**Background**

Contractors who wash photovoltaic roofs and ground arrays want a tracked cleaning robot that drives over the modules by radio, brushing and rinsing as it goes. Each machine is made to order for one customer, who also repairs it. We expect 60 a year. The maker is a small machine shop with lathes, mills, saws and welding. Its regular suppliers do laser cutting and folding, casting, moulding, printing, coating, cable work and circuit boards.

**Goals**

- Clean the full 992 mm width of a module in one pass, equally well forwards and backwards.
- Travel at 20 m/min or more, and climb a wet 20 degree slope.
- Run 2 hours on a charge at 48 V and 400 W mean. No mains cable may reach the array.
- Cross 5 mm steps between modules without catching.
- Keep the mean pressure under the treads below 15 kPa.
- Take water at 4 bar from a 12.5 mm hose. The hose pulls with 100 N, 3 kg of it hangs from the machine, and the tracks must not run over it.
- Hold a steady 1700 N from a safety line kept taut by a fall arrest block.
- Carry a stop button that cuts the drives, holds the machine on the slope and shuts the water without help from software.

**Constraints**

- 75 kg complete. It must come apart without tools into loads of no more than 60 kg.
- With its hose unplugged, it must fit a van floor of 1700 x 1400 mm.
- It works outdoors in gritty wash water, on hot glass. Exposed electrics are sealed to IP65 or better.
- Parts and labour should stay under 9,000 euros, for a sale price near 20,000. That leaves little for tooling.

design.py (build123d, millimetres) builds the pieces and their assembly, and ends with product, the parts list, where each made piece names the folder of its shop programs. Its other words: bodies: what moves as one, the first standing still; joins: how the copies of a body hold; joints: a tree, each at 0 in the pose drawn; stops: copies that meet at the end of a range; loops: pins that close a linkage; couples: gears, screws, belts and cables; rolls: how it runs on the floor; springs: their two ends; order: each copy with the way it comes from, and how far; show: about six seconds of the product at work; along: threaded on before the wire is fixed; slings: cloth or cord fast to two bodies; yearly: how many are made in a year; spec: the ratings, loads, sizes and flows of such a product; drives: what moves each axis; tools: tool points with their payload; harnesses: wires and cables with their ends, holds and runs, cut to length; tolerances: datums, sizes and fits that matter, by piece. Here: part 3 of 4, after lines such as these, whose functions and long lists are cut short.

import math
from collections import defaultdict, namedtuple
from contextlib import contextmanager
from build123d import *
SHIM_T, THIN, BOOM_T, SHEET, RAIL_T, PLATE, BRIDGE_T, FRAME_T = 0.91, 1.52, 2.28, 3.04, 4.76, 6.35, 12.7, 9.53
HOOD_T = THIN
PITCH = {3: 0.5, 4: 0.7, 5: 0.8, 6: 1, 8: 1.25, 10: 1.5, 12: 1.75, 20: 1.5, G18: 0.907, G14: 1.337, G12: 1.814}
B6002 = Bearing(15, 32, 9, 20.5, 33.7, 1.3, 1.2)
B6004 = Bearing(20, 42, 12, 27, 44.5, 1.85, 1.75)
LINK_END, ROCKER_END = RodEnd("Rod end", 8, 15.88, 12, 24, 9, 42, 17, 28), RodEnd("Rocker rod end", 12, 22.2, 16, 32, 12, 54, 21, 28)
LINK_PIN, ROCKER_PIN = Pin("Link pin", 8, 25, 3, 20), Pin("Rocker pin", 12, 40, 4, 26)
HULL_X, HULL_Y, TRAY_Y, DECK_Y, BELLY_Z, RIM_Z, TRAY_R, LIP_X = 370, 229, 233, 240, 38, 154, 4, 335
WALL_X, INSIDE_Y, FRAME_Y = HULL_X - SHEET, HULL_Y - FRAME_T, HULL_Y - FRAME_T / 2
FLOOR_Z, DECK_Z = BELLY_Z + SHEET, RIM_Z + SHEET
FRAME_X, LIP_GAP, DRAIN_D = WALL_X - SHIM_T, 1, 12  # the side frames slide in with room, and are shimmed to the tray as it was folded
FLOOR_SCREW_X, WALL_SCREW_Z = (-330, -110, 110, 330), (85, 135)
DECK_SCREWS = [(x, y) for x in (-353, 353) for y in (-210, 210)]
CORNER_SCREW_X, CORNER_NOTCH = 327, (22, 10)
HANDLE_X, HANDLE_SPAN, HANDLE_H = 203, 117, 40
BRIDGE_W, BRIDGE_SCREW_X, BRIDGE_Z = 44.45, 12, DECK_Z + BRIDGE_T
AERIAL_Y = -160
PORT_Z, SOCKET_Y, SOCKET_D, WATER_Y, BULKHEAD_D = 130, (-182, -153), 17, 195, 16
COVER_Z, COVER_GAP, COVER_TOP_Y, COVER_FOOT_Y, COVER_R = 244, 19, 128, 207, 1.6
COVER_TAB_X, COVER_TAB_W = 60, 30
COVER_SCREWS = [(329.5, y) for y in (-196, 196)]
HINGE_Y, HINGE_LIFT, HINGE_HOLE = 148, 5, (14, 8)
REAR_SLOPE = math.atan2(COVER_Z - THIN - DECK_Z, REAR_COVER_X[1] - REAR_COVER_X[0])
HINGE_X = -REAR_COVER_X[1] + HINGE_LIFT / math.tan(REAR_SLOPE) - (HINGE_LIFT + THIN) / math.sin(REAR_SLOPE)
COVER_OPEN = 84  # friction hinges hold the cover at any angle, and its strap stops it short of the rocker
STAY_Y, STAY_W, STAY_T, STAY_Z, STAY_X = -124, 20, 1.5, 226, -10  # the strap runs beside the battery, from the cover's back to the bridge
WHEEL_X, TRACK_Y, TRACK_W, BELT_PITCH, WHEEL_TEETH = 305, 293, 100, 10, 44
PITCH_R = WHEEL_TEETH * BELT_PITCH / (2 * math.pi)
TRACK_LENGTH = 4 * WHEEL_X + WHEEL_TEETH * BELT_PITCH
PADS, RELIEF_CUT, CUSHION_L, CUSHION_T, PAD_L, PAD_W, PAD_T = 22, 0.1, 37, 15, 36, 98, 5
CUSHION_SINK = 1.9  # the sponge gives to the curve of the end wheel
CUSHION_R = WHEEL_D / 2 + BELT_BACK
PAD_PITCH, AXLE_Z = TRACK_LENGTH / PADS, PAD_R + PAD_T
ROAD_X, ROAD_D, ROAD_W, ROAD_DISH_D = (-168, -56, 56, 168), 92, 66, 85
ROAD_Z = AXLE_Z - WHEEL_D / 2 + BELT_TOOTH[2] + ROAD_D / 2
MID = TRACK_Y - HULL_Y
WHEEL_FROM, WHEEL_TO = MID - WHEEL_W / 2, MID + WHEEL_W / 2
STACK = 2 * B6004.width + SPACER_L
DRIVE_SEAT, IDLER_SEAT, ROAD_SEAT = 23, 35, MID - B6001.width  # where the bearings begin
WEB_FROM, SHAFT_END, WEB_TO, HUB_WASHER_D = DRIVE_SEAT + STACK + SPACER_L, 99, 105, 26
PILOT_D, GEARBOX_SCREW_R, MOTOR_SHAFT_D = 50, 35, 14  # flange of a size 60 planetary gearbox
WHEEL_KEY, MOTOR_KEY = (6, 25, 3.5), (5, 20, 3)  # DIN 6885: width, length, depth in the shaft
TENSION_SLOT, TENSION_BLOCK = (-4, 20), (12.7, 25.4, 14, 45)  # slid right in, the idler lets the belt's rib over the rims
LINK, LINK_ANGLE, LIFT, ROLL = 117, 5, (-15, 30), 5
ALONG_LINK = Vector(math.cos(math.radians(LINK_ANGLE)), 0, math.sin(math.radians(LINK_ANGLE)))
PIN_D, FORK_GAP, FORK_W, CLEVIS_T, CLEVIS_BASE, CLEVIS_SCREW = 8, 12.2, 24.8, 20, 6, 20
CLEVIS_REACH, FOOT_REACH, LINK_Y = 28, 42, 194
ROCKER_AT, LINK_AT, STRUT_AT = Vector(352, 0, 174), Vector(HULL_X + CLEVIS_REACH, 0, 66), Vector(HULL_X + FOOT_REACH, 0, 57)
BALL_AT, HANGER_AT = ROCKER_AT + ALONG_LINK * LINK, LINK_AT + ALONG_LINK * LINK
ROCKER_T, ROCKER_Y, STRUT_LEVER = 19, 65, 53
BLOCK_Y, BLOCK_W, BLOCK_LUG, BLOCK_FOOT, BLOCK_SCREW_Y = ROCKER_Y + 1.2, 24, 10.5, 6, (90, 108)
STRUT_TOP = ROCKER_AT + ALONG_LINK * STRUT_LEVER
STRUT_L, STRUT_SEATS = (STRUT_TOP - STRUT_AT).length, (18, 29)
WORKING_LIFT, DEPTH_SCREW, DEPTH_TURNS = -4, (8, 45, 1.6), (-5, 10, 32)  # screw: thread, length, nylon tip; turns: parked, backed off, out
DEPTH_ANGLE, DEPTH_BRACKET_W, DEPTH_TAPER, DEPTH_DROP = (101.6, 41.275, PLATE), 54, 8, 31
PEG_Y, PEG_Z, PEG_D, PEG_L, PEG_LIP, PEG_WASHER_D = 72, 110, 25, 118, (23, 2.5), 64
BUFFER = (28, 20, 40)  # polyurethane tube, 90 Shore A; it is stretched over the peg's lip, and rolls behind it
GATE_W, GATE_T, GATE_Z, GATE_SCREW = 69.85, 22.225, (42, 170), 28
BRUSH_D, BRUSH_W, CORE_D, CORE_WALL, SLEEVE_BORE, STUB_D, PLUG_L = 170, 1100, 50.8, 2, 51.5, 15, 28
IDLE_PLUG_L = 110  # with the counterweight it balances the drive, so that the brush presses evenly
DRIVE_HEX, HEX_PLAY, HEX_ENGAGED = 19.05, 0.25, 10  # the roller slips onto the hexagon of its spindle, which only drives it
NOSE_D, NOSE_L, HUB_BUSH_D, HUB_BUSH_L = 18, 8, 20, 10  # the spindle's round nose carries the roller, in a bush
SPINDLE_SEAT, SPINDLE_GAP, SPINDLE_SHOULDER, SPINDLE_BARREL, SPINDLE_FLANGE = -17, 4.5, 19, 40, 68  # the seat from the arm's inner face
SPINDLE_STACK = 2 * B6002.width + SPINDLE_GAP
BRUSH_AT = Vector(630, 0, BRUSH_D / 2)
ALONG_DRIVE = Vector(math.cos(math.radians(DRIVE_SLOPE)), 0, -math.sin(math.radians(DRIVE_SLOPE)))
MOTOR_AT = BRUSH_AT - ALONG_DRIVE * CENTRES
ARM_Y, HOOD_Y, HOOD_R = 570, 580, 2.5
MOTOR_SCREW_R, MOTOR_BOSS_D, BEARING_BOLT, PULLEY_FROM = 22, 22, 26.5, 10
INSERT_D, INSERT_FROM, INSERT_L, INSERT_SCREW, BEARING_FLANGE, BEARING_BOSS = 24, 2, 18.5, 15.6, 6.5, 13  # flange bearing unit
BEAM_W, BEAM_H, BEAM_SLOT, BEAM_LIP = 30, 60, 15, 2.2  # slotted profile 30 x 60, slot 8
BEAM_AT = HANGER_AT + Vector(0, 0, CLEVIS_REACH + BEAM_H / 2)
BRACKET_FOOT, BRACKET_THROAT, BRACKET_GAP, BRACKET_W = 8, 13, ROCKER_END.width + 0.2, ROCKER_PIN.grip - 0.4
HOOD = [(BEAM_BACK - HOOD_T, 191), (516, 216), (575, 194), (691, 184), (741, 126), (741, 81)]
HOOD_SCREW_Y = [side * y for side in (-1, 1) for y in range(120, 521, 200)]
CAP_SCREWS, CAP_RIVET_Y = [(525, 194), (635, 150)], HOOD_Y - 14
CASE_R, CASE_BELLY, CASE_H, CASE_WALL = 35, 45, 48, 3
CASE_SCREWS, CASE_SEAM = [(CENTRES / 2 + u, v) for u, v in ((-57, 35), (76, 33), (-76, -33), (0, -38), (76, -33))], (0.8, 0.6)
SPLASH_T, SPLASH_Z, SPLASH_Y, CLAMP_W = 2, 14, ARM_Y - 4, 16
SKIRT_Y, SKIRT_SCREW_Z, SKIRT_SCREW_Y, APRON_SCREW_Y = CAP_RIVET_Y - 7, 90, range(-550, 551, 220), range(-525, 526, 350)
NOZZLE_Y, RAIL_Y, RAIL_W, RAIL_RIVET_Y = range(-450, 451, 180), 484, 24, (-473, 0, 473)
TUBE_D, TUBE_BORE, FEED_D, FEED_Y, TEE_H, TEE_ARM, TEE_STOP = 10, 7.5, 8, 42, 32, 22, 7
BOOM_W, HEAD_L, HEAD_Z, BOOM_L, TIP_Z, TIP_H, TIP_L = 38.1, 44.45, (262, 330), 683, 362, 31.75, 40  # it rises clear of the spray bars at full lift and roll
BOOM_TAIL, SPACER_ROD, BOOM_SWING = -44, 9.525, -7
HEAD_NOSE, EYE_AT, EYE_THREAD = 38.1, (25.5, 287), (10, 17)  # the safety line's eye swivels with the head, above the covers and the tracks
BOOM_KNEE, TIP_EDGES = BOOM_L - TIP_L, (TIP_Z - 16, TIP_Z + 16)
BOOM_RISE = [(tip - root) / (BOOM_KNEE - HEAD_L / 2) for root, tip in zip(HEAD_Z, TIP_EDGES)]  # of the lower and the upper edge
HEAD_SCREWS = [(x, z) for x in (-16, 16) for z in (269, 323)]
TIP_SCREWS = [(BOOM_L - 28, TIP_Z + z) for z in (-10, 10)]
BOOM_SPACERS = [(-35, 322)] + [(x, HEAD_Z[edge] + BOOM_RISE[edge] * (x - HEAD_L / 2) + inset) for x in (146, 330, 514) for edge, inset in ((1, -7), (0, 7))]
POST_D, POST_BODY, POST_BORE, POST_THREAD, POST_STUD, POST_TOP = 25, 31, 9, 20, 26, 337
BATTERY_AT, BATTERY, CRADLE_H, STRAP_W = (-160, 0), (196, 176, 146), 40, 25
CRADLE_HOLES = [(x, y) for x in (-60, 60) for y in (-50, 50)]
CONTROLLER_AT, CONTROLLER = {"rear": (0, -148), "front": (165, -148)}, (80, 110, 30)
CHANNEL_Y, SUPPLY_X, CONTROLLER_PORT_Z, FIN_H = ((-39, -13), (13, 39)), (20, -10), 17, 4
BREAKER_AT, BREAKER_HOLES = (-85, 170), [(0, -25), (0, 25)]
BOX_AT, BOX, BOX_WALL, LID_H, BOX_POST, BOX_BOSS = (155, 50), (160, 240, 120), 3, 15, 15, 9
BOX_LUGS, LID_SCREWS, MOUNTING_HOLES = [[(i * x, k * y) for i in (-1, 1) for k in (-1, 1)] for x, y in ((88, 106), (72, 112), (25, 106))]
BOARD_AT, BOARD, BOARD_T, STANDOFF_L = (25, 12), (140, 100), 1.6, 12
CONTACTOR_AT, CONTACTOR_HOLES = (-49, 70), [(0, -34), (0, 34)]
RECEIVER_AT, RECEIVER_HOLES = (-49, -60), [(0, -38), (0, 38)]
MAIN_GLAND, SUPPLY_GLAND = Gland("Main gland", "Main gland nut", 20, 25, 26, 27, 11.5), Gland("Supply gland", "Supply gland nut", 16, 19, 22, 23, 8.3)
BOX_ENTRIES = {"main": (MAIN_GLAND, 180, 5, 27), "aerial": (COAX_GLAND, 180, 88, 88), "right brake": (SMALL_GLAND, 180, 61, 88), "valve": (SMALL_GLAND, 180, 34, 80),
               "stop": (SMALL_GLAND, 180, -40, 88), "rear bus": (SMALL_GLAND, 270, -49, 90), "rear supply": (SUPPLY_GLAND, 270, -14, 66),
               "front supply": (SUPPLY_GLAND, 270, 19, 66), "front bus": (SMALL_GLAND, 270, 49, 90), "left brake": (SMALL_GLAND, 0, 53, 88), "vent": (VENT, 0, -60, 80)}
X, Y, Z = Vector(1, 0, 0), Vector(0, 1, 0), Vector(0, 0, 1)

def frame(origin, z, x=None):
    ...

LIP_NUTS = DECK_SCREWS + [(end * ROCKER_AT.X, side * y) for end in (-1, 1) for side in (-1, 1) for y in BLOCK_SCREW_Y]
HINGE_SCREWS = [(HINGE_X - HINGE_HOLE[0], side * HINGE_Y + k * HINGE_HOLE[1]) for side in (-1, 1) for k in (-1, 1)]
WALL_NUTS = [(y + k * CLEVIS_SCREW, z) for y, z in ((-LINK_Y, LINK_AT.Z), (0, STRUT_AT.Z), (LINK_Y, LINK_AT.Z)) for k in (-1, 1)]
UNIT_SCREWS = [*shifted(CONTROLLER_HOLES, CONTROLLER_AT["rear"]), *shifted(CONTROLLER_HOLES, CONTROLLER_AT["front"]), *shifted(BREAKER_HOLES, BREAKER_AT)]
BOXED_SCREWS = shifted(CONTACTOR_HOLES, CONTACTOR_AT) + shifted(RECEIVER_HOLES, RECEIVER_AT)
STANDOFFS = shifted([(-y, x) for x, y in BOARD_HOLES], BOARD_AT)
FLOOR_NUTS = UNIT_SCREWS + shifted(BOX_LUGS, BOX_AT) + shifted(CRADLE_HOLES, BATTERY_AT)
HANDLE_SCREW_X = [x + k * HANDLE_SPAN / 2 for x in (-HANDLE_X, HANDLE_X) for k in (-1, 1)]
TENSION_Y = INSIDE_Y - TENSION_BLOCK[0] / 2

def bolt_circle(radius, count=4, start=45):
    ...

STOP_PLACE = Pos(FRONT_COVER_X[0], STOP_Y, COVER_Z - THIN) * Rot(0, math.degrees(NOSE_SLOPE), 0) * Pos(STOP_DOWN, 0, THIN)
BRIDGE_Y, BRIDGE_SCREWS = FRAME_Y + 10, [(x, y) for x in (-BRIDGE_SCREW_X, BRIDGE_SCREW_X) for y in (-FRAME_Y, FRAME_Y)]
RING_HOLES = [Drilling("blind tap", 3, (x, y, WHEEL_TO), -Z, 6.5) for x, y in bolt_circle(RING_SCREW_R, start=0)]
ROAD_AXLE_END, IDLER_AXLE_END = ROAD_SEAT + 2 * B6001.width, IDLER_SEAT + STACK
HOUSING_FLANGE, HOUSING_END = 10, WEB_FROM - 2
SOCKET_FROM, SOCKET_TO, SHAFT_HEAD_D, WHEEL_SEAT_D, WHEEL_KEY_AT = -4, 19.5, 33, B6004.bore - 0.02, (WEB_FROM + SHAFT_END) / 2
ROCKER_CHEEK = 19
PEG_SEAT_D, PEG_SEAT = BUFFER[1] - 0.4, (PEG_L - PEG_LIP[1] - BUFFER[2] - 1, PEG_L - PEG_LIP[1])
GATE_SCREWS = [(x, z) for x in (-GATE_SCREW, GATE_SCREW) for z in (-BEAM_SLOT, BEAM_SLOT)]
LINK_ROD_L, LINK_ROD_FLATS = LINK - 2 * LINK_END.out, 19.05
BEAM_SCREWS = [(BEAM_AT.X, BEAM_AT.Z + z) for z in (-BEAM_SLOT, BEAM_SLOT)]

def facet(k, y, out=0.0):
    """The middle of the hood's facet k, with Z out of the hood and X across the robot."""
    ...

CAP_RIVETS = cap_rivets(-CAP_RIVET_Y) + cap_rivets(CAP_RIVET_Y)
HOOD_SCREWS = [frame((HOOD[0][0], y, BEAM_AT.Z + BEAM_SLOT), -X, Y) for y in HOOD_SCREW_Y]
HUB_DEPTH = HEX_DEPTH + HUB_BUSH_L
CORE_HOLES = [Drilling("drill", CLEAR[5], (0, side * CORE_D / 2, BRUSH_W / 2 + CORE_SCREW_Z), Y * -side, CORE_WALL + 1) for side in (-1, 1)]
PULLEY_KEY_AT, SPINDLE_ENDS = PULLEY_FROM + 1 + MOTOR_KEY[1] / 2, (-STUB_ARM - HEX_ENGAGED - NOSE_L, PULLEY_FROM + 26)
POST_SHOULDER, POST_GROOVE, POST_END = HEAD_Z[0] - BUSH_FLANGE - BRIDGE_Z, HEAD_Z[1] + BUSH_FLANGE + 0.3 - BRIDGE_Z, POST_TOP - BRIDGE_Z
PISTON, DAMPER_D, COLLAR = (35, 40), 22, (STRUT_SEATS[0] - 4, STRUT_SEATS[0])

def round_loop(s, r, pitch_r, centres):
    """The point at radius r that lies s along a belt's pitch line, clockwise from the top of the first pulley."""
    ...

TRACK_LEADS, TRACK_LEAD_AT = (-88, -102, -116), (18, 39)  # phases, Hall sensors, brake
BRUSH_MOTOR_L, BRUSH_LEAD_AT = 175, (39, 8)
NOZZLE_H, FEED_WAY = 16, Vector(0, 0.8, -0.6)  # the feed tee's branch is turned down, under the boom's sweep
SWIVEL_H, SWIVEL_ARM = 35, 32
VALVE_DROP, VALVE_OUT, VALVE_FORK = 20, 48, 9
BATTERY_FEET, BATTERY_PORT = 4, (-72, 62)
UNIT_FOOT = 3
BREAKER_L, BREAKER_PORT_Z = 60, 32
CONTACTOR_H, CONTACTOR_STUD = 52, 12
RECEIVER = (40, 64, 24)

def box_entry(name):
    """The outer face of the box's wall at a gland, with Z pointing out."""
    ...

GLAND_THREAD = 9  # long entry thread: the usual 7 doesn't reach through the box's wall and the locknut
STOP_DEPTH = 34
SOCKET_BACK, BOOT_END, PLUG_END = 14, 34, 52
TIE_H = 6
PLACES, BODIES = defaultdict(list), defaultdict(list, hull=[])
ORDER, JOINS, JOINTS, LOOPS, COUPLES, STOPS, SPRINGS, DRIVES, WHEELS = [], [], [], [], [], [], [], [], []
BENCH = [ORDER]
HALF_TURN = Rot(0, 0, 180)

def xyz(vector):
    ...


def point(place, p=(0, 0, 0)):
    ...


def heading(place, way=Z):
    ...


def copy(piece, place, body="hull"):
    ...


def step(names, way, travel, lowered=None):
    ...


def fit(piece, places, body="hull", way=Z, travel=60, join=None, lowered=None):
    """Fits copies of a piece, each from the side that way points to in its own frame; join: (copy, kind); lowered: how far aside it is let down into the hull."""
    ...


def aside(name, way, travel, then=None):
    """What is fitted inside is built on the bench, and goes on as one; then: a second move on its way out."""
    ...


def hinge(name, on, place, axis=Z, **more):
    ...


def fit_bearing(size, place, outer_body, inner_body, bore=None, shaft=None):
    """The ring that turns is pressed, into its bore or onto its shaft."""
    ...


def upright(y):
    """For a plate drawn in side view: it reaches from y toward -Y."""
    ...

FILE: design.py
def build_tub():
    tray = fit("Tray", Pos())
    pressed = dict(travel=12, join=(tray, "press"))
    fit("Clinch nut M5", [frame((x, y, RIM_Z - SHEET), -Z) for x, y in LIP_NUTS] + [frame((end * WALL_X, y, z), X * -end) for end in (-1, 1) for y, z in WALL_NUTS], **pressed)
    fit("Clinch nut M4", [frame((x, y, RIM_Z - SHEET), -Z) for x, y in HINGE_SCREWS] + [frame((x, y, BELLY_Z), -Z) for x, y in FLOOR_NUTS], **pressed)
    fit("Side frame", [upright(HULL_Y), HALF_TURN * upright(HULL_Y)], way=-Z)
    for side in (-1, 1):
        fit("Frame shim", [turn * frame((FRAME_X, side * FRAME_Y, 0), X, Y) for turn in (Pos(), HALF_TURN)], way=X * side, travel=30)
    fit("Button screw M5x12", [frame((x, y, BELLY_Z), -Z) for x in FLOOR_SCREW_X for y in (-FRAME_Y, FRAME_Y)]
        + [frame((end * HULL_X, y, z), X * end) for end in (-1, 1) for y in (-FRAME_Y, FRAME_Y) for z in WALL_SCREW_Z])


def build_roll_pegs():
    for name, end in ENDS.items():
        outside, inside = frame((end * HULL_X, PEG_Y, PEG_Z), X * end, Z), frame((end * WALL_X, PEG_Y, PEG_Z), X * -end, Z)
        fit("Peg washer", inside, travel=40, lowered=heading(inside, Z * 10))
        fit("Peg washer", outside)
        with aside(f"{name} roll peg", heading(outside), 30):
            fit("Roll peg", outside * Pos(0, 0, PLATE))
            ROLL_BUFFERS[name] = fit("Roll buffer", outside * Pos(0, 0, PLATE + PEG_SEAT[1] - BUFFER[2]))
        fit("Cap screw M12x40 with thread lock", inside * Pos(0, 0, PLATE), lowered=heading(inside, Z * 20))


def half_block(cut, way):
    """Where a cushion stands on the belt's back, ahead of its block's relief cut or behind it."""
    along = cut + way * (RELIEF_CUT + CUSHION_L) / 2
    seat = CUSHION_R - CUSHION_SINK * (along % (TRACK_LENGTH / 2) > 2 * WHEEL_X)
    foot, above = [Vector(x - WHEEL_X, 0, z) for x, z in (round_loop(along, r, PITCH_R, 2 * WHEEL_X) for r in (seat, seat + 1))]
    return frame(foot, above - foot, Y.cross(above - foot) * way) * Pos(-CUSHION_L / 2, 0, 0)


def build_track(side, turn):
    """The left track is driven at the front; the right one is the same, turned half round."""
    axle = lambda x, z: turn * frame((x, HULL_Y, z), Y, X)
    drive, idler, track = axle(WHEEL_X, AXLE_Z), axle(-WHEEL_X, AXLE_Z), f"{side} track"
    out, at = heading(drive), lambda place, z: place * Pos(0, 0, z)
    forward = Z * out[1]

    with aside(f"{side} drive housing", out, 30):
        housing = fit("Drive housing", drive)
        with aside(f"{side} drive shaft", out, 90):
            shaft = fit("Drive shaft", drive, track)
            fit_bearing(6004, at(drive, DRIVE_SEAT), "hull", track, shaft=shaft)
            fit("Bearing spacer", at(drive, DRIVE_SEAT + B6004.width), track, travel=90)
            fit_bearing(6004, at(drive, DRIVE_SEAT + STACK - B6004.width), "hull", track, shaft=shaft)
        fit("Bore circlip 42", at(drive, DRIVE_SEAT + STACK), join=(housing, "snap"))
        fit("Bearing spacer", at(drive, DRIVE_SEAT + STACK), track)
        fit("Shaft seal", at(drive, HOUSING_END - 7.5), join=(housing, "press"))
        fit("Wheel key", drive * frame((B6004.bore / 2 - WHEEL_KEY[2], 0, WHEEL_KEY_AT), X, Z), track, join=(shaft, "press"))
    flange = at(drive, -FRAME_T)
    motor = [copy("Track gearbox", flange), copy("Track gearmotor shaft", flange, track)]
    step([*motor, copy("Track motor", flange * HALF_TURN), copy("Track brake", flange)], heading(drive, -Z), 40, heading(turn, X * -40))
    fit("Cap screw M5x30", [drive * Pos(x, y, HOUSING_FLANGE) for x, y in bolt_circle(GEARBOX_SCREW_R)])
    wheel = fit("Drive wheel", drive, track, travel=110)
    fit("Hub washer", at(drive, SHAFT_END), track)
    fit("Button screw M8x20 with thread lock", at(drive, SHAFT_END + PLATE), track)
    hinge(track, "hull", at(drive, DRIVE_SEAT + STACK / 2), forward)
    DRIVES.append({"joint": track, "by": motor, "rated": 27, "peak": 54, "speed": 360, "brake": True})

    name = f"{side} idler"
    fit("Idler axle", idler)
    fit("Tension block", idler * frame(Z * -FRAME_T, -Z, -X), travel=35, lowered=heading(turn, X * 30))
    fit("Lock nut M12", idler * frame(Z * -(FRAME_T + TENSION_BLOCK[0]), -Z), travel=25)
    fit("Cap screw M6x45", turn * frame((-HULL_X, TENSION_Y, AXLE_Z), -X))
    with aside(name, out, 110):
        followers = {name: fit("Idler wheel", idler, name)}
        fit_bearing(6004, at(idler, IDLER_SEAT), name, "hull", followers[name])
        fit("Bearing spacer", at(idler, IDLER_SEAT + B6004.width), travel=90)
        fit_bearing(6004, at(idler, IDLER_AXLE_END - B6004.width), name, "hull", followers[name])
        fit("Bore circlip 42", at(idler, IDLER_AXLE_END), name, join=(followers[name], "snap"))
    fit("Hub washer", at(idler, IDLER_AXLE_END))
    fit("Button screw M8x20 with thread lock", at(idler, IDLER_AXLE_END + PLATE), travel=70)
    hinge(name, "hull", at(idler, IDLER_SEAT + STACK / 2), forward)

    roads = [axle(x, ROAD_Z) for x in ROAD_X]
    fit("Road axle", roads)
    fit("Lock nut M10", [road * frame(Z * -FRAME_T, -Z) for road in roads], travel=25)
    for k, road in enumerate(roads, 1):
        name = f"{side} road wheel {k}"
        with aside(name, out, 80):
            followers[name] = fit("Road wheel", road, name)
            for z in (ROAD_SEAT, MID):
                fit_bearing(6001, at(road, z), name, "hull", followers[name])
            fit("Bore circlip 28", at(road, ROAD_AXLE_END), name, join=(followers[name], "snap"))
        hinge(name, "hull", at(road, MID), forward)
    fit("Large washer M5", [at(road, ROAD_AXLE_END) for road in roads])
    fit("Button screw M5x10 with thread lock", [at(road, ROAD_AXLE_END + 1) for road in roads])

    middle = turn * Pos(0, TRACK_Y, AXLE_Z)
    belt = copy("Track belt", middle * frame(X * -WHEEL_X, -Y, X))
    ORDER.append({"put": [belt], "in_place": "wound"})  # the endless belt is slipped on from the side with the idler slid in, then tensioned
    COUPLES.extend({"follows": name, "drive": track, "between": [follower, wheel], "belt": belt} for name, follower in followers.items())
    for way in (-1, 1):
        halves = [middle * half_block(WHEEL_X + k * PAD_PITCH, way) for k in range(PADS)]
        cushions = fit("Cushion", halves, travel=30, join=(belt, "glue"))
        JOINS.extend([pad, cushion, "glue"] for pad, cushion in zip(fit("Tread pad", [at(half, CUSHION_T) for half in halves], travel=30), cushions))
    for place, body in ((drive, track), (idler, f"{side} idler")):
        fit("Flange ring", at(place, WHEEL_TO), body)
        fit("Button screw M3x8 with thread lock", [place * Pos(hole.at) * Pos(0, 0, SHEET) for hole in RING_HOLES], body)
    WHEELS.append([track, wheel])  # the wheel rolls on the belt, and only the pads touch the glass


CONTROLLERS = {"rear": Pos(*CONTROLLER_AT["rear"], FLOOR_Z), "front": Pos(*CONTROLLER_AT["front"], FLOOR_Z) * HALF_TURN}
ENDS = {"front": 1, "rear": -1}
SOCKETS = {(name, kind): frame((end * HULL_X, y, PORT_Z), X * end, Z) for name, end in ENDS.items() for kind, y in zip(("Power", "Signal"), SOCKET_Y[::-end])}
BULKHEADS = {name: frame((end * HULL_X, WATER_Y, PORT_Z), X * end, Y) for name, end in ENDS.items()}
VALVE = Pos(0, 0, BRIDGE_Z - POST_STUD)
CRADLE = Pos(*BATTERY_AT, FLOOR_Z)
BOX_PLACE = Pos(*BOX_AT, FLOOR_Z)
MOUNTING = BOX_PLACE * Pos(0, 0, BOX_BOSS)
BREAKER, CONTACTOR, RADIO = Pos(*BREAKER_AT, FLOOR_Z), MOUNTING * Pos(*CONTACTOR_AT, THIN), MOUNTING * Pos(*RECEIVER_AT, THIN)
FLOOR_TIES = {"main": (8, 103, 100), "brake 1": (-22, -72, 225), "left Power 1": (274, -58, 90), "left Power 2": (256, 55, 90), "left Signal 1": (298, -58, 90), "left Signal 2": (280, 30, 105),
              "right Power 1": (-165, -138, 180), "right Signal 1": (-165, -115, 180), "rear Power": (-150, -187, 180), "rear Signal": (-150, -163, 180)}  # x, y, heading
TIES = {**{name: Pos(x, y, FLOOR_Z) * Rot(0, 0, angle) for name, (x, y, angle) in FLOOR_TIES.items()},
        **{f"brake {k}": CRADLE * frame((x, -BATTERY[1] / 2 - 1 - THIN, CRADLE_H - 12), -Y, -X) for k, x in ((2, 60), (3, -50))},
        **{f"{name} hose {k}": frame((end * x, INSIDE_Y, PORT_Z + 5), -Y, X * end) for name, end in ENDS.items() for k, x in ((1, 130), (2, 250))},
        "rear wall": frame((-245, -INSIDE_Y, PORT_Z - 4), Y, Z * 0.3 - X)}
TIE_MOUNTS, GLANDS, BOOTS, ROLL_BUFFERS = {}, {}, {}, {}


def build_floor_ties():
    for name in FLOOR_TIES:
        TIE_MOUNTS[name] = fit("Tie mount", TIES[name], travel=130, join=("Tray-1", "glue"))


def build_ports():
    ports = [(f"{kind} socket", "Socket nut", place) for (_, kind), place in SOCKETS.items()] + [("Bulkhead union", "Bulkhead nut", place) for place in BULKHEADS.values()]
    for piece, nut, place in ports:
        body = fit(piece, place, travel=30)
        fit(nut, place * frame(Z * -SHEET, -Z, X), travel=20, lowered=heading(place, Z * -30))
        if nut == "Socket nut":
            BOOTS[body] = fit("Socket boot", place, way=-Z, travel=20, join=(body, "glue"), lowered=heading(place, Z * -30))


def build_electrics():
    fit("Battery cradle", CRADLE, travel=130)
    fit("Button screw M4x8", [CRADLE * Pos(x, y, THIN) for x, y in CRADLE_HOLES])
    for name, place in TIES.items():
        if name not in FLOOR_TIES:
            wall = "Battery cradle-1" if "brake" in name else "Side frame-1" if place.position.Y > 0 else "Side frame-2"
            TIE_MOUNTS[name] = fit("Tie mount", place, travel=40, join=(wall, "glue"))
    fit("Motor controller", list(CONTROLLERS.values()), travel=130)
    fit("Circuit breaker", BREAKER, travel=130)
    fit("Cap screw M4x10", [Pos(x, y, FLOOR_Z + UNIT_FOOT) for x, y in UNIT_SCREWS])
    with aside("electrics box", Z, 130):
        fit("Electrics box", BOX_PLACE)
        with aside("mounting plate", Z, 130):
            pressed = dict(travel=20, join=(fit("Mounting plate", MOUNTING), "press"))
            fit("Clinch nut M4", [MOUNTING * frame((x, y, 0), -Z) for x, y in BOXED_SCREWS], **pressed)
            fit("Standoff", [MOUNTING * Pos(x, y) for x, y in STANDOFFS], way=-Z, **pressed)
            fit("Contactor", CONTACTOR)
            fit("Radio receiver", RADIO)
            fit("Button screw M4x8", [MOUNTING * Pos(x, y, THIN + UNIT_FOOT) for x, y in BOXED_SCREWS])
            fit("Control board", MOUNTING * Pos(*BOARD_AT, STANDOFF_L) * Rot(0, 0, 90))
            fit("Button screw M3x8 with thread lock", [MOUNTING * Pos(x, y, STANDOFF_L + BOARD_T) for x, y in STANDOFFS])
        fit("Button screw M4x8", [MOUNTING * Pos(x, y, THIN) for x, y in MOUNTING_HOLES])
        for name, (gland, *_) in BOX_ENTRIES.items():
            place = BOX_PLACE * box_entry(name)
            GLANDS[f"{name} gland"] = {"by": fit(gland.name, place, travel=30), "at": point(place, Z * ((gland.height - GLAND_THREAD) / 2)), "along": heading(place)}
            fit(gland.nut, place * frame(Z * -BOX_WALL, -Z, X), travel=8, lowered=Z * 20)
    fit("Cap screw M4x10", [BOX_PLACE * Pos(x, y, UNIT_FOOT) for x, y in BOX_LUGS])


def build_deck():
    with aside("deck", Z, 60):
        deck = fit("Deck", Pos(0, 0, RIM_Z))
        fit("Clinch nut M4", [frame((x, y, RIM_Z), -Z) for x, y in COVER_SCREWS], join=(deck, "press"))
    fit("Button screw M5x10 with thread lock", [Pos(x, y, DECK_Z) for x, y in DECK_SCREWS])
    fit("Button screw M5x12", [Pos(-CORNER_SCREW_X, y, DECK_Z) for y in (-FRAME_Y, FRAME_Y)])
    fit("Handle", [Pos(x, y, DECK_Z) for x in (-HANDLE_X, HANDLE_X) for y in (-FRAME_Y, FRAME_Y)])
    fit("Cap screw M5x20", [Pos(x, y, DECK_Z + 6) for x in HANDLE_SCREW_X for y in (-FRAME_Y, FRAME_Y)])
    with aside("bridge", Z, 120):
        fit("Bridge", Pos(0, 0, DECK_Z))
        for piece, nut, y in (("Boom post", "Post nut", 0), ("Aerial", "Aerial nut", AERIAL_Y)):
            fit(piece, Pos(0, y, BRIDGE_Z))
            fit(nut, frame((0, y, DECK_Z), -Z))
        fit("Water valve", VALVE, way=-Z)
        fit("Cover strap", Pos(0, STAY_Y, 0), way=-X)
        for piece, depth in (("Large washer M5", STAY_T), ("Button screw M5x10 with thread lock", STAY_T + 1)):
            fit(piece, frame((STAY_X, STAY_Y, DECK_Z - depth), -Z))
    fit("Cap screw M5x25", [Pos(x, y, BRIDGE_Z) for x, y in BRIDGE_SCREWS])
    fit("Battery", CRADLE * Pos(0, 0, THIN), travel=180)
    ORDER.append({"put": [copy("Battery strap", CRADLE)], "in_place": "tied"})
    JOINS.extend([["Battery strap-1", "Battery cradle-1", "tie"], ["Battery strap-1", "Battery-1", "tie"]])


def build_covers():
    fit("Box lid", BOX_PLACE)
    fit("Cap screw M4x20", [BOX_PLACE * Pos(x, y, BOX[2] - 4.5) for x, y in LID_SCREWS])
    with aside("front cover", Z, 200):
        fit("Front cover", Pos())
        fit("Emergency stop button", STOP_PLACE)
        fit("Stop button nut", STOP_PLACE * frame(Z * -THIN, -Z), travel=40)
    fit("Button screw M4x8", [Pos(x, y, DECK_Z + THIN) for x, y in COVER_SCREWS])
    fit("Button screw M5x12", [Pos(COVER_TAB_X, y, DECK_Z + THIN) for y in (-FRAME_Y, FRAME_Y)])
    pins = [Pos(HINGE_X, y, DECK_Z + HINGE_LIFT) for y in (-HINGE_Y, HINGE_Y)]
    raised = Rot(0, -math.degrees(REAR_SLOPE), 0)
    holes = [Pos(HINGE_HOLE[0], k * HINGE_HOLE[1], 3 - HINGE_LIFT) for k in (-1, 1)]
    with aside("battery cover", Z, 120):
        cover = fit("Battery cover", HALF_TURN, "battery cover")
        for pin in pins:
            step([copy("Hinge deck leaf", pin * HALF_TURN), copy("Hinge cover leaf", pin * raised, "battery cover")], -X, 30)
        fit("Hinge rivet", [pin * raised * hole for pin in pins for hole in holes], "battery cover", travel=20)
    fit("Button screw M4x12", [pin * HALF_TURN * hole for pin in pins for hole in holes])
    fit("Strap rivet", frame((THIN - COVER_GAP, STAY_Y, STAY_Z), X), "battery cover", travel=15)  # set with the cover raised
    undone = {"left cover screw": 16 * 360, "right cover screw": 16 * 360}
    for name, y in zip(undone, (FRAME_Y, -FRAME_Y)):
        place = Pos(-COVER_TAB_X, y, DECK_Z + THIN)
        fit("Thumb screw", place, name)
        hinge(name, "hull", place, type="screw", pitch=PITCH[5], range=[0, undone[name]], comes_out=True)
    # The cover opens with the boom ahead or anywhere to the right
    hinge("battery cover", "hull", pins[0], -Y, range=[0, COVER_OPEN], after=undone, holds_by=["Hinge deck leaf-1", "Hinge cover leaf-1"])
    STOPS.append({"joint": "battery cover", "at": 0, "between": [cover, "Deck-1"]})


def fit_rod_end(size, place, into, body, ball_body):
    """A rod end with its jam nut; its stud points to -Z."""
    with aside(f"{size.name.lower()} {len(PLACES[size.name]) + 1}", heading(place), 30):
        eye, _ = step([copy(size.name, place, body), copy(size.name + " ball", place, ball_body)], Z, 0)
        JOINS.append([eye, into, "glue"])  # screwed in with liquid thread locker
        fit(f"Jam nut M{size.d}", place * Pos(0, 0, -size.out), body, -Z, 30)


def fit_bolt(place, width, length, body):
    """A bolt and lock nut across a fork, along Y."""
    fit(f"Cap screw M8x{length}", place * frame(Y * (width / 2), Y), body)
    fit("Lock nut M8", place * frame(Y * (-width / 2), -Y), body, travel=20)

def fit_clevis(piece, place, screw, body="hull"):
    clevis = fit(piece, place, body, Y)
    fit(f"Cap screw M5x{screw}", [place * frame((x, CLEVIS_BASE, 0), Y) for x in (-CLEVIS_SCREW, CLEVIS_SCREW)], body)
    return clevis


def build_link(name, k, place):
    """place: on the link's pin at the hull, with Z along the link and X downward. The depth screw's tip meets its bracket at the working depth."""
    unit, link, screw, nut = f"{name} brush unit", f"{name} link {k}", f"{name} depth screw {k}", f"{name} depth nut {k}"
    slope = math.radians(LINK_ANGLE + WORKING_LIFT)
    reach = (DEPTH_DROP - PLATE + LINK / 2 * math.sin(slope)) / math.cos(slope)
    tip, seat = [place * frame((x, 0, LINK / 2), -X, Z) for x in (reach, -LINK_ROD_FLATS / 2)]
    with aside(link, -Z, 40):
        bar = fit("Link rod", place * Pos(0, 0, LINK_END.out) * Rot(0, 0, 90), link)
        fit_rod_end(LINK_END, place * Rot(0, 180, 0), bar, link, "hull")
        fit_rod_end(LINK_END, place * Pos(0, 0, LINK), bar, link, unit)
        fit("Depth screw", tip, screw)
        lock = [fit("Jam nut M8", seat, nut), bar]
    JOINTS.append({"name": link, "type": "ball", "on": "hull", "moves": link, "at": point(place), "axis": heading(place)})
    LOOPS.append({"type": "ball", "between": [link, unit], "at": point(place, Z * LINK), "axis": heading(place, Y)})
    parked, _, out = [360 * turns for turns in DEPTH_TURNS]
    hinge(screw, link, seat, type="screw", pitch=PITCH[8], range=[parked, out], after={nut: 180 - parked, f"{name} lift": 5}, holds_by=lock, comes_out=True)
    hinge(nut, screw, seat, type="screw", pitch=PITCH[8], range=[0, 10 * 360], comes_out=True)


def build_suspension(name, turn):
    lift, strut, piston = f"{name} lift", f"{name} strut", f"{name} strut rod"
    for y in (-LINK_Y, LINK_Y):
        fit("Depth bracket", turn * frame((HULL_X, y, LINK_AT.Z - DEPTH_DROP), -Y, X), way=X)
        fit_clevis("Link foot", turn * frame((HULL_X + PLATE, y, LINK_AT.Z), Z, -Y), 18)
    fit_clevis("Strut foot", turn * frame((HULL_X, 0, STRUT_AT.Z), Z, -Y), 12)
    rocker = turn * Pos(ROCKER_AT) * Rot(0, -LINK_ANGLE, 0)
    foot = turn * frame(STRUT_AT, STRUT_TOP - STRUT_AT, Y.cross(STRUT_TOP - STRUT_AT))
    with aside(strut, heading(foot), 40):
        damper = step([copy("Damper body", foot, strut), copy("Damper rod", foot, piston)], Z, 0)
        fit("Spring collar", foot, strut, travel=130)
        spring = fit("Strut spring", foot * Pos(0, 0, STRUT_SEATS[0]), strut, travel=130)
        fit("Spring seat", foot * Pos(0, 0, STRUT_L - STRUT_SEATS[1]), piston, Y, 30)
    fit_bolt(turn * Pos(STRUT_AT), FORK_W, 35, "hull")
    with aside(f"{name} rocker", Z, 60):
        fit_rod_end(ROCKER_END, rocker * frame(X * LINK, X, -Z), fit("Rocker", rocker, lift), lift, f"{name} brush unit")
        for side in (-1, 1):
            with aside(f"{name} pivot block {(side + 3) // 2}", heading(turn, Y * side), 20):
                block = fit("Pivot block", turn * frame((ROCKER_AT.X, side * BLOCK_Y, DECK_Z), X * side, Y * side))
                fit("Rocker bush", turn * frame(ROCKER_AT + Y * (side * BLOCK_Y), Y * -side), join=(block, "press"))
            fit("Shoulder screw", rocker * frame(Y * (side * ROCKER_Y), Y * side), lift)
    fit("Button screw M5x16 with thread lock", [turn * Pos(ROCKER_AT.X, side * y, DECK_Z + BLOCK_FOOT) for side in (-1, 1) for y in BLOCK_SCREW_Y])
    fit_bolt(turn * Pos(STRUT_TOP), 2 * ROCKER_CHEEK, 50, lift)
    # The unit floats up from its depth screws; backed off, they leave it the damper's whole stroke
    hinge(lift, "hull", rocker, -Y, range=list(LIFT), after={f"{name} depth screw {k}": 360 * DEPTH_TURNS[1] for k in (1, 2)}, holds_by="load")
    hinge(strut, "hull", foot, Y)
    JOINTS.append({"name": piston, "type": "slide", "on": strut, "moves": piston, "at": point(foot, Z * PISTON[1]), "axis": heading(foot)})
    LOOPS.append({"between": [piston, lift], "at": point(turn, STRUT_TOP), "axis": heading(turn, Y)})
    STOPS.extend({"joint": lift, "at": end, "between": damper[::-1]} for end in LIFT)
    SPRINGS.append({"copy": spring, "from": [strut, point(foot, Z * STRUT_SEATS[0])], "to": [piston, point(foot, Z * (STRUT_L - STRUT_SEATS[1]))]})


def motor_place(turn, side):
    """The brush gearbox's face, with X toward the roller."""
    return turn * frame(MOTOR_AT + Y * (side * ARM_Y), Y * side, ALONG_DRIVE)


def build_hood(name, turn, unit, feed):
    hood, skirt = fit("Hood", turn, unit), turn * frame((HOOD[-1][0], 0, SKIRT_SCREW_Z), X, Y)
    fit("Clinch nut M4", [skirt * frame((y, 0, -HOOD_T), -Z) for y in SKIRT_SCREW_Y], unit, travel=12, join=(hood, "press"))
    fit("Left end cap", turn * upright(ARM_Y + PLATE + THIN), unit, -Z)
    fit("Right end cap", turn * upright(-ARM_Y - PLATE - THIN), unit)
    fit("Cap rivet", [turn * place for place in CAP_RIVETS], unit)
    fit("Outer splash strip", skirt, unit)
    fit("Outer clamp strip", skirt * Pos(0, 0, SPLASH_T), unit)
    fit("Button screw M4x10 with thread lock", [skirt * Pos(y, 0, SPLASH_T + SHEET) for y in SKIRT_SCREW_Y], unit)
    on_rail = lambda y: turn * facet(0, y, RAIL_T)
    fit("Nozzle rail", turn * facet(0, 0), unit)
    fit("Rail rivet", [on_rail(y) for y in RAIL_RIVET_Y], unit)
    fit("Fan nozzle", [on_rail(y) for y in NOZZLE_Y], unit)
    with aside(f"{name} spray bar", heading(on_rail(0)), 30):
        stations = sorted([*NOZZLE_Y, feed])  # each tube is pushed in, and held by its fitting's toothed collet and O-ring
        fitting = fit("Nozzle elbow", on_rail(stations[0]), unit)
        for y0, y1 in zip(stations, stations[1:]):
            piece = "Spray tube" if feed not in (y0, y1) else "Middle spray tube" if y0 * y1 < 0 else "Short spray tube"
            length = fit(piece, on_rail(y0) * frame((TEE_STOP, 0, TEE_H), X), unit, travel=25, join=(fitting, "press"))
            piece, place, way = ("Nozzle elbow", on_rail(y1) * HALF_TURN, -X) if y1 == stations[-1] else ("Feed tee" if y1 == feed else "Nozzle tee", on_rail(y1), X)
            fitting = fit(piece, place, unit, way, 25, (length, "press"))


def build_roller(name, turn, side, keyed):
    """The spindle in its housing on the drive arm, the weight arm, and the roller between them; keyed: the roller's axis on the drive arm's inner face."""
    unit, brush, at = f"{name} brush unit", f"{name} brush", lambda z: keyed * Pos(0, 0, z)
    roller, out = turn * frame(BRUSH_AT, Y * side, X), heading(keyed)
    bolts = lambda place: fit("Cap screw M6x14 with thread lock", [place * Pos(x, 0, BEARING_FLANGE) for x in (-BEARING_BOLT, BEARING_BOLT)], unit)
    on_arm = lambda y, facing, x=ALONG_DRIVE: turn * frame(BRUSH_AT + Y * (side * y), Y * (side * facing), x)
    arms = {end: turn * upright(end * ARM_Y + (PLATE if end > 0 else 0)) for end in (-1, 1)}
    with aside(f"{name} drive arm", out, 80):
        fit("Drive arm", arms[side], unit)
        with aside(f"{name} spindle housing", heading(keyed, -Z), 60):
            housing = fit("Spindle housing", on_arm(ARM_Y, 1), unit)
            with aside(f"{name} spindle", out, 60):
                spindle = fit("Brush spindle", keyed, brush)
                for z in (SPINDLE_SEAT, SPINDLE_SEAT + B6002.width + SPINDLE_GAP):
                    fit_bearing(6002, at(z), unit, brush, shaft=spindle)
                    fit("Spindle spacer", at(z + B6002.width), brush)
            fit("Bore circlip 32", at(SPINDLE_SEAT + SPINDLE_STACK), unit, join=(housing, "snap"))
        bolts(on_arm(ARM_Y, -1))
    fit("Weight arm", arms[-side], unit, Z * side)
    fit("Button screw M8x25 with thread lock", [turn * frame((x, end * (ARM_Y + PLATE), z), Y * end) for end in (-1, 1) for x, z in BEAM_SCREWS], unit)
    with aside(f"{name} roller", heading(keyed, -Z), HEX_ENGAGED + NOSE_L + 1, Z * -BRUSH_D):
        core = fit("Roller core", roller, brush)
        hub = fit("Roller hub", roller * Pos(0, 0, BRUSH_W / 2), brush, join=(core, "glue"))
        fit("Hub bush", roller * Pos(0, 0, BRUSH_W / 2 - HUB_DEPTH), brush, join=(hub, "press"))
        fit("Idle stub", roller * frame(Z * (-BRUSH_W / 2), -Z, X), brush, travel=IDLE_PLUG_L + 10, join=(core, "glue"))
        fit("Bristle sleeve", roller, brush, travel=BRUSH_W + 20)
        fit("Cap screw M5x12 with thread lock", [roller * frame(hole.at, -hole.way) for hole in CORE_HOLES], brush, travel=80)
    outside, collar = on_arm(-ARM_Y - PLATE, -1), on_arm(-ARM_Y - PLATE, -1, -Z)
    step([copy("Flange bearing housing", outside, unit), copy("Flange bearing inner ring", collar, brush)], heading(outside), 30)
    fit("Large washer M6", collar * Pos(0, 0, INSERT_L), brush)
    fit("Cap screw M6x14 with thread lock", collar * Pos(0, 0, INSERT_L + 1.6), brush)
    bolts(outside)
    fit("Set screw M4x5", collar * frame((STUB_D / 2 + 4.99, 0, INSERT_SCREW), X), brush, travel=30)
    return spindle


def build_brush_unit(name, turn, side):
    """side: the end of the unit, in its own frame, that carries the drive."""
    unit, brush, rotor = f"{name} brush unit", f"{name} brush", f"{name} brush motor"
    beam = turn * Pos(BEAM_AT)
    hangers = [beam * frame((0, y, -BEAM_H / 2), -X, Y) for y in (-LINK_Y, LINK_Y)]
    bracket, apron = beam * frame(X * (-BEAM_W / 2), Y, -X), beam * frame((BEAM_W / 2, 0, -BEAM_SLOT), X, Y)
    motor, gate_y = motor_place(turn, side), -side * PEG_Y
    with aside(unit, heading(turn, X), 34, Z * 250):
        fit("Cross beam", beam * upright(0), unit)
        back = lambda y, z: beam * frame((BEAM_LIP - BEAM_W / 2, y, z), -X, Y)
        small = [*[hanger * frame((x, -BEAM_LIP, 0), Y, X) for hanger in hangers for x in (-CLEVIS_SCREW, CLEVIS_SCREW)], *[apron * Pos(y, 0, -BEAM_LIP) for y in APRON_SCREW_Y],
                 *[back(y, BEAM_SLOT) for y in HOOD_SCREW_Y], *[back(gate_y + y, z) for y, z in GATE_SCREWS]]
        nuts = [("Slot nut", place) for place in small] + [("Large slot nut", back(0, z)) for z in (-BEAM_SLOT, BEAM_SLOT)]
        for piece, place in sorted(nuts, key=lambda nut: (turn.inverse() * nut[1]).position.Y):  # all slide in from one end, the farthest first
            fit(piece, place, unit, X, 2 * ARM_Y)
        for hanger in hangers:
            fit_clevis("Clevis", hanger, 14, unit)
        fork = fit("Top bracket", bracket, unit, X)
        fit("Cap screw M8x16", [bracket * frame((BRACKET_FOOT, y, 0), X) for y in (-BEAM_SLOT, BEAM_SLOT)], unit)
        gate = fit("Roll gate", beam * frame((-BEAM_W / 2, gate_y, 0), -X, -Y), unit)
        fit("Cap screw M5x30", [back(gate_y + y, z) * Pos(0, 0, BEAM_LIP + GATE_T) for y, z in GATE_SCREWS], unit)
        STOPS.extend({"joint": f"{unit}.turn", "at": end, "between": [gate, ROLL_BUFFERS[name]]} for end in (-ROLL, ROLL))
        for k, y in enumerate((-LINK_Y, LINK_Y), 1):
            build_link(name, k, turn * frame(LINK_AT + Y * y, ALONG_LINK, Y.cross(ALONG_LINK)))
            fit_bolt(turn * Pos(HANGER_AT + Y * y), FORK_W, 35, unit)
        fit("Inner splash strip", apron, unit)
        fit("Inner clamp strip", apron * Pos(0, 0, SPLASH_T), unit)
        fit("Button screw M5x12", [apron * Pos(y, 0, SPLASH_T + SHEET) for y in APRON_SCREW_Y], unit)

        keyed = [turn * frame(at + Y * (side * ARM_Y), Y * side, X) for at in (MOTOR_AT, BRUSH_AT)]
        spindle = build_roller(name, turn, side, keyed[1])
        with aside(f"{name} hood", Z, 200):
            build_hood(name, turn, unit, -side * FEED_Y)
        fit("Button screw M4x8", [turn * frame((x, end * (ARM_Y + PLATE + THIN), z), Y * end) for end in (-1, 1) for x, z in CAP_SCREWS], unit)
        fit("Button screw M5x10 with thread lock", [turn * place for place in HOOD_SCREWS], unit, travel=20)
        weight = turn * frame(MOTOR_AT - Y * (side * ARM_Y), Y * side)
        fit("Counterweight", weight, unit)
        fit("Button screw M8x20 with thread lock", weight * frame(Z * -PLATE, -Z), unit)

        gearbox, _, output = step([copy("Brush gearbox", motor, unit), copy("Brush motor", motor * Rot(0, 0, 45 * side), unit), copy("Brush gearmotor shaft", keyed[0], rotor)], heading(motor, -Z), 45)
        for piece, z in (("Washer M5", PLATE), ("Hex bolt M5x16 with thread lock", PLATE + 1)):  # a spanner reaches them behind the pulley, to tension the belt
            fit(piece, [motor * Pos(x, y, z) for x, y in bolt_circle(MOTOR_SCREW_R)], unit)
        fit("Pulley key", keyed[1] * frame((MOTOR_SHAFT_D / 2 - MOTOR_KEY[2], 0, PULLEY_KEY_AT), X, Z), brush, travel=20, join=(spindle, "press"))
        pulleys = []
        for place, body in zip(keyed, (rotor, brush)):
            pulleys.append(fit("Timing pulley", place * Pos(0, 0, PULLEY_FROM), body))
            fit("Set screw M5x6", place * frame((15, 0, PULLEY_FROM + 4), X), body, travel=20)
        belt = copy("Brush belt", motor * Pos(0, 0, PULLEY_FROM + 18), unit)
        BENCH[-1].append({"put": [belt], "in_place": "wound"})  # the endless belt goes on together with its two pulleys, the motor slid in
        fit("Belt case" if side < 0 else "Rear belt case", motor * Pos(0, 0, PLATE), unit)
        fit("Cap screw M4x50 with thread lock", [motor * Pos(x, -side * y, PLATE + CASE_H - 4) for x, y in CASE_SCREWS], unit)
    first = len(PLACES["Link foot"]) - 1
    pins = [(LINK_PIN, frame(LINK_AT + Y * (end * (LINK_Y - FORK_W / 2)), Y * -end, -Z), "hull", f"Link foot-{k}") for k, end in enumerate((-1, 1), first)]
    for size, place, body, holder in [*pins, (ROCKER_PIN, frame(BALL_AT + Y * (side * BRACKET_W / 2), Y * side, X), unit, fork)]:
        fit(size.name, turn * place, body, travel=55, join=(holder, "snap"))  # it goes in with its button pressed, and its balls lock behind the fork
    # The unit rolls until its brush lies on the glass; its gate reaches the buffer when one end, or the whole unit, is lifted
    hinge(unit, f"{name} lift", turn * Pos(BALL_AT), ALONG_LINK, type="ball", range={"turn": [-ROLL, ROLL]}, after={f"{name} lift": LIFT[1]}, holds_by="load")
    hinge(rotor, unit, motor, Z * -side)
    hinge(brush, unit, keyed[1] * Pos(0, 0, -7), Z * -side)
    COUPLES.append({"follows": brush, "drive": rotor, "between": pulleys[::-1], "belt": belt})
    DRIVES.append({"joint": rotor, "by": [gearbox, output], "rated": 5, "peak": 9, "speed": 1500})


SWING = Rot(0, 0, BOOM_SWING)


def build_boom():
    with aside("boom", Z, 100):
        head = fit("Boom head", SWING * Pos(0, 0, HEAD_Z[0]), "boom")
        fit("Boom bush", [frame(Z * HEAD_Z[0], -Z), Pos(0, 0, HEAD_Z[1])], "boom", join=(head, "press"))

        def screws(side, points, piece="Button screw M4x10 with thread lock"):
            fit(piece, [SWING * frame((x, side * (BOOM_W / 2 + BOOM_T), z), Y * side) for x, z in points], "boom")

        fit("Boom plate", SWING * upright(-BOOM_W / 2), "boom")
        screws(-1, HEAD_SCREWS)
        fit("Tip block", SWING * Pos(BOOM_L, 0, TIP_Z), "boom", Y)
        screws(-1, TIP_SCREWS)
        fit("Tube fitting", SWING * frame((BOOM_KNEE, 0, TIP_Z), -X), "boom", travel=20)
        fit("Boom spacer", [SWING * frame((x, -BOOM_W / 2, z), Y) for x, z in BOOM_SPACERS], "boom")
        screws(-1, BOOM_SPACERS[:1], "Cap screw M4x10")
        screws(-1, BOOM_SPACERS[1:])
        fit("Boom eye plate", SWING * upright(BOOM_W / 2 + BOOM_T), "boom", -Z)
        screws(1, BOOM_SPACERS[:1], "Cap screw M4x10")
        screws(1, HEAD_SCREWS + TIP_SCREWS + BOOM_SPACERS[1:])
        fit("Safety line eye", SWING * frame((EYE_AT[0], BOOM_W / 2 + BOOM_T, EYE_AT[1]), Y, X), "boom")
        fit("Hose coupling", SWING * frame((BOOM_L, 0, TIP_Z), X), "boom")
    fit("Shaft circlip 25", Pos(0, 0, BRIDGE_Z + POST_GROOVE + 0.1), join=("Boom post-1", "snap"))
    step([copy("Rotary joint stud", Pos(0, 0, POST_TOP)), copy("Rotary joint elbow", SWING * Pos(0, 0, POST_TOP), "boom")], Z, 30)
    for k in (5, 7):  # the hose is tied to two of the lower spacers
        x, z = BOOM_SPACERS[k - 1]
        TIES[f"spacer {k}"] = SWING * Pos(x, 0, z) * Rot(0, -math.degrees(math.atan(BOOM_RISE[0])), 0) * Pos(0, 0, SPACER_ROD / 2 - TIE_H)
        TIE_MOUNTS[f"spacer {k}"] = f"Boom spacer-{k}"
    hinge("boom", "hull", Pos(0, 0, sum(HEAD_Z) / 2), holds_by="load")


build_tub()
build_floor_ties()
build_roll_pegs()
build_ports()
build_track("left", Pos())
build_track("right", HALF_TURN)
build_electrics()
build_deck()
build_covers()
for end_name, end_turn, drive_side in (("front", Pos(), -1), ("rear", HALF_TURN, 1)):
    build_suspension(end_name, end_turn)
    build_brush_unit(end_name, end_turn, drive_side)
build_boom()
for (_, plug_kind), socket_place in SOCKETS.items():
    step([copy(f"{plug_kind} plug", socket_place), copy(f"{plug_kind} plug nuts", socket_place)], heading(socket_place), 15)


# ---------------------------------------------------------------- Wiring and hoses
# VBAT  48 V, 25 A on 6 mm2   battery -> breaker -> board J1; through J2 to the contactor and back as VMOT
# VMOT  48 V, 2 x 15 A fused on 2.5 mm2   J4 -> front driver (left track, front brush), J3 -> rear driver (right track, rear brush)
#       precharged from VSAFE, clamped and sensed on the board
#       each motor: three phases on M12 power (5 A, 10 A peak), and its Hall sensors on a screened cable with M12; RS-485 from J5 and J6
# VAUX  48 V, 2 A fused   -> J9 -> stop button -> VSAFE, which feeds the contactor's coil (J11), both brakes (J7, J10) and the valve (J8):
#       the button drops the contactor, sets the brakes and shuts the water without the controller's help
# +5V   0.5 A from VAUX   controller, bus and radio receiver (J12), whose aerial stands on the bridge
HARNESSES = []
# Cut lengths between the ends, glands and ties of each harness
LENGTHS = {
    "Battery lead": [125], "main lead": [61, 94, 106], "stop lead": [185, 245], "valve lead": [185, 64], "aerial lead": [75, 170],
    "left brake lead": [120, 47], "right brake lead": [190, 150, 95, 115, 110], "Contactor lead": [65, 64], "Contactor coil": [44], "Receiver": [200],
    "front supply lead": [81, 100], "front bus lead": [110, 110], "rear supply lead": [82, 180], "rear bus lead": [155, 175],
    "left track power": [68, 120, 135], "left track signal": [110, 95, 150], "right track power": [82, 160], "right track signal": [90, 160],
    "front socket power": [125], "front socket signal": [125], "rear socket power": [67, 135, 100], "rear socket signal": [73, 215],
    "front brush power": [320], "front brush signal": [275], "rear brush power": [275], "rear brush signal": [310], "Boom hose": [335, 186.5, 123.5],
    "front inner hose": [230, 125, 105], "rear inner hose": [230, 125, 105], "front outer hose": [240], "rear outer hose": [240], "Supply hose": [186.5],
}


def port(piece, by, place, at, out, row=None, **more):
    return {"on": piece, "by": by, "at": point(place, at), "out": heading(place, out), **({"row": heading(place, row)} if row else {}), **more}


def header(reference, **more):
    return {"board": "Control board-1", "ref": reference, **more}


def harness(name, ends, runs, after="Battery strap-1", d=6, **conductors):
    """Runs list ends, glands, tie mounts and points; each stretch takes its cut length from LENGTHS. d is the bundle's size on the mounts."""
    lengths, holds, laid = iter(LENGTHS.get(name, [])), {}, []
    for run in runs:
        laid.append([])
        for k, station in enumerate(run):
            laid[-1] += [station, *[next(lengths, 0) for _ in run[k + 1 : k + 2]]] if isinstance(station, str) else [xyz(station)]
            if isinstance(station, str) and station in TIES:
                holds[station] = {"tie": TIE_MOUNTS[station], "at": point(TIES[station], Z * (TIE_H + d / 2)), "along": heading(TIES[station], X)}
            elif isinstance(station, str) and station in GLANDS:
                holds[station] = GLANDS[station]
    HARNESSES.append({"name": name, **({"after": after} if after else {}), "ends": ends, "holds": holds, "runs": laid, **conductors})


def pair(nets, start, end, size, amps, colours=("red", "black")):
    return [[net, f"{start}.{pin}", f"{end}.{pin}", f"{size} {colour}", amps] for pin, (net, colour) in enumerate(zip(nets, colours), 1)]


def cable(kind, d, nets, colours, amps):
    return [{"kind": kind, "d": d, "from": "a", "to": "b", "cores": [[net, str(pin), str(pin), colour, amps] for pin, (net, colour) in enumerate(zip(nets, colours.split()), 1)]}]


def motor_cable(kind, motor, outside=False):
    """The cables outside the hull are thick enough for the glands of their plugs, which close on 6 to 10."""
    if kind == "Power":
        size, d = ("3x1", 6.5) if outside else ("3x0.75", 5.8)
        return cable(f"{size} flexible PUR cable", d, [f"{motor} {phase}" for phase in "UVW"], "brown black grey", 5)
    size, d = ("5x0.34", 6.4) if outside else ("5x0.14", 4.6)
    return cable(f"{size} screened flexible PUR cable", d, [f"{motor} {net}" for net in ("5V", "H1", "H2", "H3", "0V")], "red yellow green blue black", 0.02)


def box_lead(name, inside, outside, kind, nets, colours, amps, ties=()):
    """A jacketed cable through its own gland; its end in the box is made up after threading."""
    d = BOX_ENTRIES[name][0].cable
    harness(f"{name} lead", {"a": {**inside, "fitted_in_place": True}, "b": outside}, [["a", f"{name} gland", *ties, "b"]], d=d,
            cables=cable(kind, d, nets, colours, amps) if nets else [{"kind": kind, "d": d, "from": "a", "to": "b"}])


def hose(name, a, b, way, d, kind="green PU hose", **more):
    harness(name, {"a": a, "b": b}, [["a", *way, "b"]], d=d, cables=[{"kind": kind, "d": d, "from": "a", "to": "b"}], **more)


HEAVY, HEAVY_PAIR, LIGHT_PAIR = "6 mm2 silicone", "2x6 flexible PUR cable", "2x0.34 PUR cable"
BATTERY_PLUG_DIP = 30  # the battery's angled M23 plug points forward and down, at the breaker
TRACK_MOTORS = {side: (f"Track motor-{k}", PLACES["Track motor"][k - 1]) for k, side in enumerate(("left", "right"), 1)}


def breaker_pole(way):
    return port("Circuit breaker-1", "lead", BREAKER, (way * BREAKER_L / 2, 0, BREAKER_PORT_Z), X * way)


def track_lead(side, k):
    return port(TRACK_MOTORS[side][0], "lead", TRACK_MOTORS[side][1], (*TRACK_LEAD_AT, TRACK_LEADS[k]), X)


harness("Battery lead", {"a": port("Battery-1", "M23 2", PLACES["Battery"][0], (BATTERY_PORT[0], BATTERY[1] / 2, BATTERY_PORT[1]), Y, X, amps=30, mm2=6,
                                   exit=heading(Rot(0, BATTERY_PLUG_DIP, 0), X)), "b": breaker_pole(-1)},
        [["a", "b"]], cables=cable(HEAVY_PAIR, MAIN_GLAND.cable, ("PACK+", "PACK-"), "red black", 20))
box_lead("main", header("J1", out=xyz(-X)), breaker_pole(1), HEAVY_PAIR, ("VBAT", "GND"), "red black", 20, ["main"])
box_lead("stop", header("J9"), port("Emergency stop button-1", "M8 4", STOP_PLACE, Z * -STOP_DEPTH, -Z, Y), LIGHT_PAIR, ("VAUX", "VSAFE"), "brown blue", 0.5,
         [point(BOX_PLACE, (x, y, BOX[2] + z)) for x, y, z in ((-123, 38, -10), (-98, 32, 14), (-10, 20, 12))])  # over the box's lid; it unplugs when the front cover comes off
box_lead("valve", header("J8"), port("Water valve-1", "lead", VALVE, (15, 0, -44), X), LIGHT_PAIR, ("VSAFE", "COIL2"), "brown blue", 0.13)
for track_side, brake_plug, coil, brake_ties in (("left", "J10", "COIL3", []), ("right", "J7", "COIL1", ["brake 1", "brake 2", "brake 3"])):
    box_lead(f"{track_side} brake", header(brake_plug, keyed="both brakes are released together"), track_lead(track_side, 2), LIGHT_PAIR, ("VSAFE", coil), "brown blue", 0.15, brake_ties)
box_lead("aerial", port("Radio receiver-1", "SMA", RADIO, (12, -12, RECEIVER[2]), Z), port("Aerial-1", "lead", PLACES["Aerial"][0], Z * -16, -Z), "coax RG316", (), "", 0)
harness("Contactor lead", {"J2": header("J2", out=xyz(-X)),
                           **{stud: port("Contactor-1", "ring M5", CONTACTOR, (x, 0, CONTACTOR_H), -Y, Z) for stud, x in (("line", -CONTACTOR_STUD), ("load", CONTACTOR_STUD))}},
        [["J2", "line"], ["J2", "load"]], wires=[["VBAT", "J2.2", "line.1", HEAVY + " red", 20], ["VMOT", "J2.1", "load.1", HEAVY + " orange", 20]])
harness("Contactor coil", {"J11": header("J11"), "coil": port("Contactor-1", "lead", CONTACTOR * Rot(0, 0, 45), (23, 0, 44), X)}, [["J11", "coil"]],
        wires=pair(("VSAFE", "COIL4"), "J11", "coil", "AWG24", 0.07, ("yellow", "violet")))
harness("Receiver", {"a": header("J12"), "b": port("Radio receiver-1", "lead", RADIO, (-10, 24, RECEIVER[2]), Z)}, [["a", "b"]],
        cables=[{"kind": "4x0.14 cable", "d": 3.6, "from": "a", "to": "b",
                 "cores": [["+5V", "1", "1", "red", 0.05], ["RADIO_TX>RX", "2", "3", "white", 0.01], ["RADIO_RX>TX", "3", "2", "green", 0.01], ["GND", "4", "4", "black", 0.05]]}])

for number, (unit_end, track_side, supply, bus) in enumerate((("front", "left", "J4", "J6"), ("rear", "right", "J3", "J5")), 1):
    driver, driver_at, front = f"Motor controller-{3 - number}", CONTROLLERS[unit_end], unit_end == "front"
    inlet = lambda k: port(driver, "lead", driver_at, (SUPPLY_X[k], 0, CONTROLLER[2] + FIN_H), Z)
    outlet = lambda channel, k: port(driver, ("M12 power 3", "M12 5")[k], driver_at, (-CONTROLLER[0] / 2, CHANNEL_Y[channel][k], CONTROLLER_PORT_Z), -X, Y,
                                     keyed="labelled, and cut to reach its own socket", fitted_in_place=True)
    box_lead(f"{unit_end} supply", header(supply, out=xyz(-Y)), inlet(0), "2x2.5 flexible PUR cable", ("GND", "V" + unit_end.upper()), "black red", 10)
    box_lead(f"{unit_end} bus", header(bus, keyed="both are on one bus"), inlet(1), "3x0.25 screened PUR cable", ("BUS_A", "BUS_B", "GND"), "white brown green", 0.05)
    brush_motor = PLACES["Brush motor"][number - 1]
    for k, kind in enumerate(("Power", "Signal")):
        socket, socket_at = f"{kind} socket-{number}", SOCKETS[unit_end, kind]
        harness(f"{track_side} track {kind.lower()}", {"a": outlet(1 - front, k), "b": track_lead(track_side, k)},
                [["a", *[tie for tie in TIES if tie.startswith(f"{track_side} {kind}")], "b"]], cables=motor_cable(kind, f"{track_side} track"))
        harness(f"{unit_end} socket {kind.lower()}", {"a": outlet(front, k), "b": port(socket, "lead", socket_at, Z * -BOOT_END, -Z, drawn=BOOTS[socket])},
                [["a", *([] if front else [f"rear {kind}", "rear wall"][: 2 - k]), "b"]], cables=motor_cable(kind, f"{unit_end} brush"))
        harness(f"{unit_end} brush {kind.lower()}", {"a": port(socket, f"M17 {3 + 2 * k}", socket_at, Z * PLUG_END, Z, drawn=f"{kind} plug-{number}"),
                                                     "b": port(f"Brush motor-{number}", "lead", brush_motor, (BRUSH_LEAD_AT[0], BRUSH_LEAD_AT[1] * (1 - 2 * k), 12 - BRUSH_MOTOR_L), -Z)},
                [["a", "b"]], None, cables=motor_cable(kind, f"{unit_end} brush", outside=True))
    union, union_at = f"Bulkhead union-{number}", BULKHEADS[unit_end]
    hose(f"{unit_end} inner hose", port("Water valve-1", "fitting", VALVE, (ENDS[unit_end] * VALVE_FORK, VALVE_OUT, -VALVE_DROP), Y), port(union, "fitting", union_at, Z * -20, -Z),
         [f"{unit_end} hose 1", f"{unit_end} hose 2"], FEED_D)
    hose(f"{unit_end} outer hose", port(union, "fitting", union_at, Z * 17, Z), port(f"Feed tee-{number}", "fitting", PLACES["Feed tee"][number - 1], Z * TEE_H + FEED_WAY * TEE_ARM, FEED_WAY), [], FEED_D, after=None)
hose("Boom hose", port("Rotary joint elbow-1", "fitting", SWING * Pos(0, 0, POST_TOP), (SWIVEL_ARM - TEE_ARM + TEE_STOP, 0, SWIVEL_H), X), port("Tube fitting-1", "fitting", PLACES["Tube fitting"][0], Z * 9, Z),
     [point(SWING, (BOOM_SPACERS[1][0], 0, BOOM_SPACERS[1][1] - 14)), "spacer 5", "spacer 7"], TUBE_D, after=None)
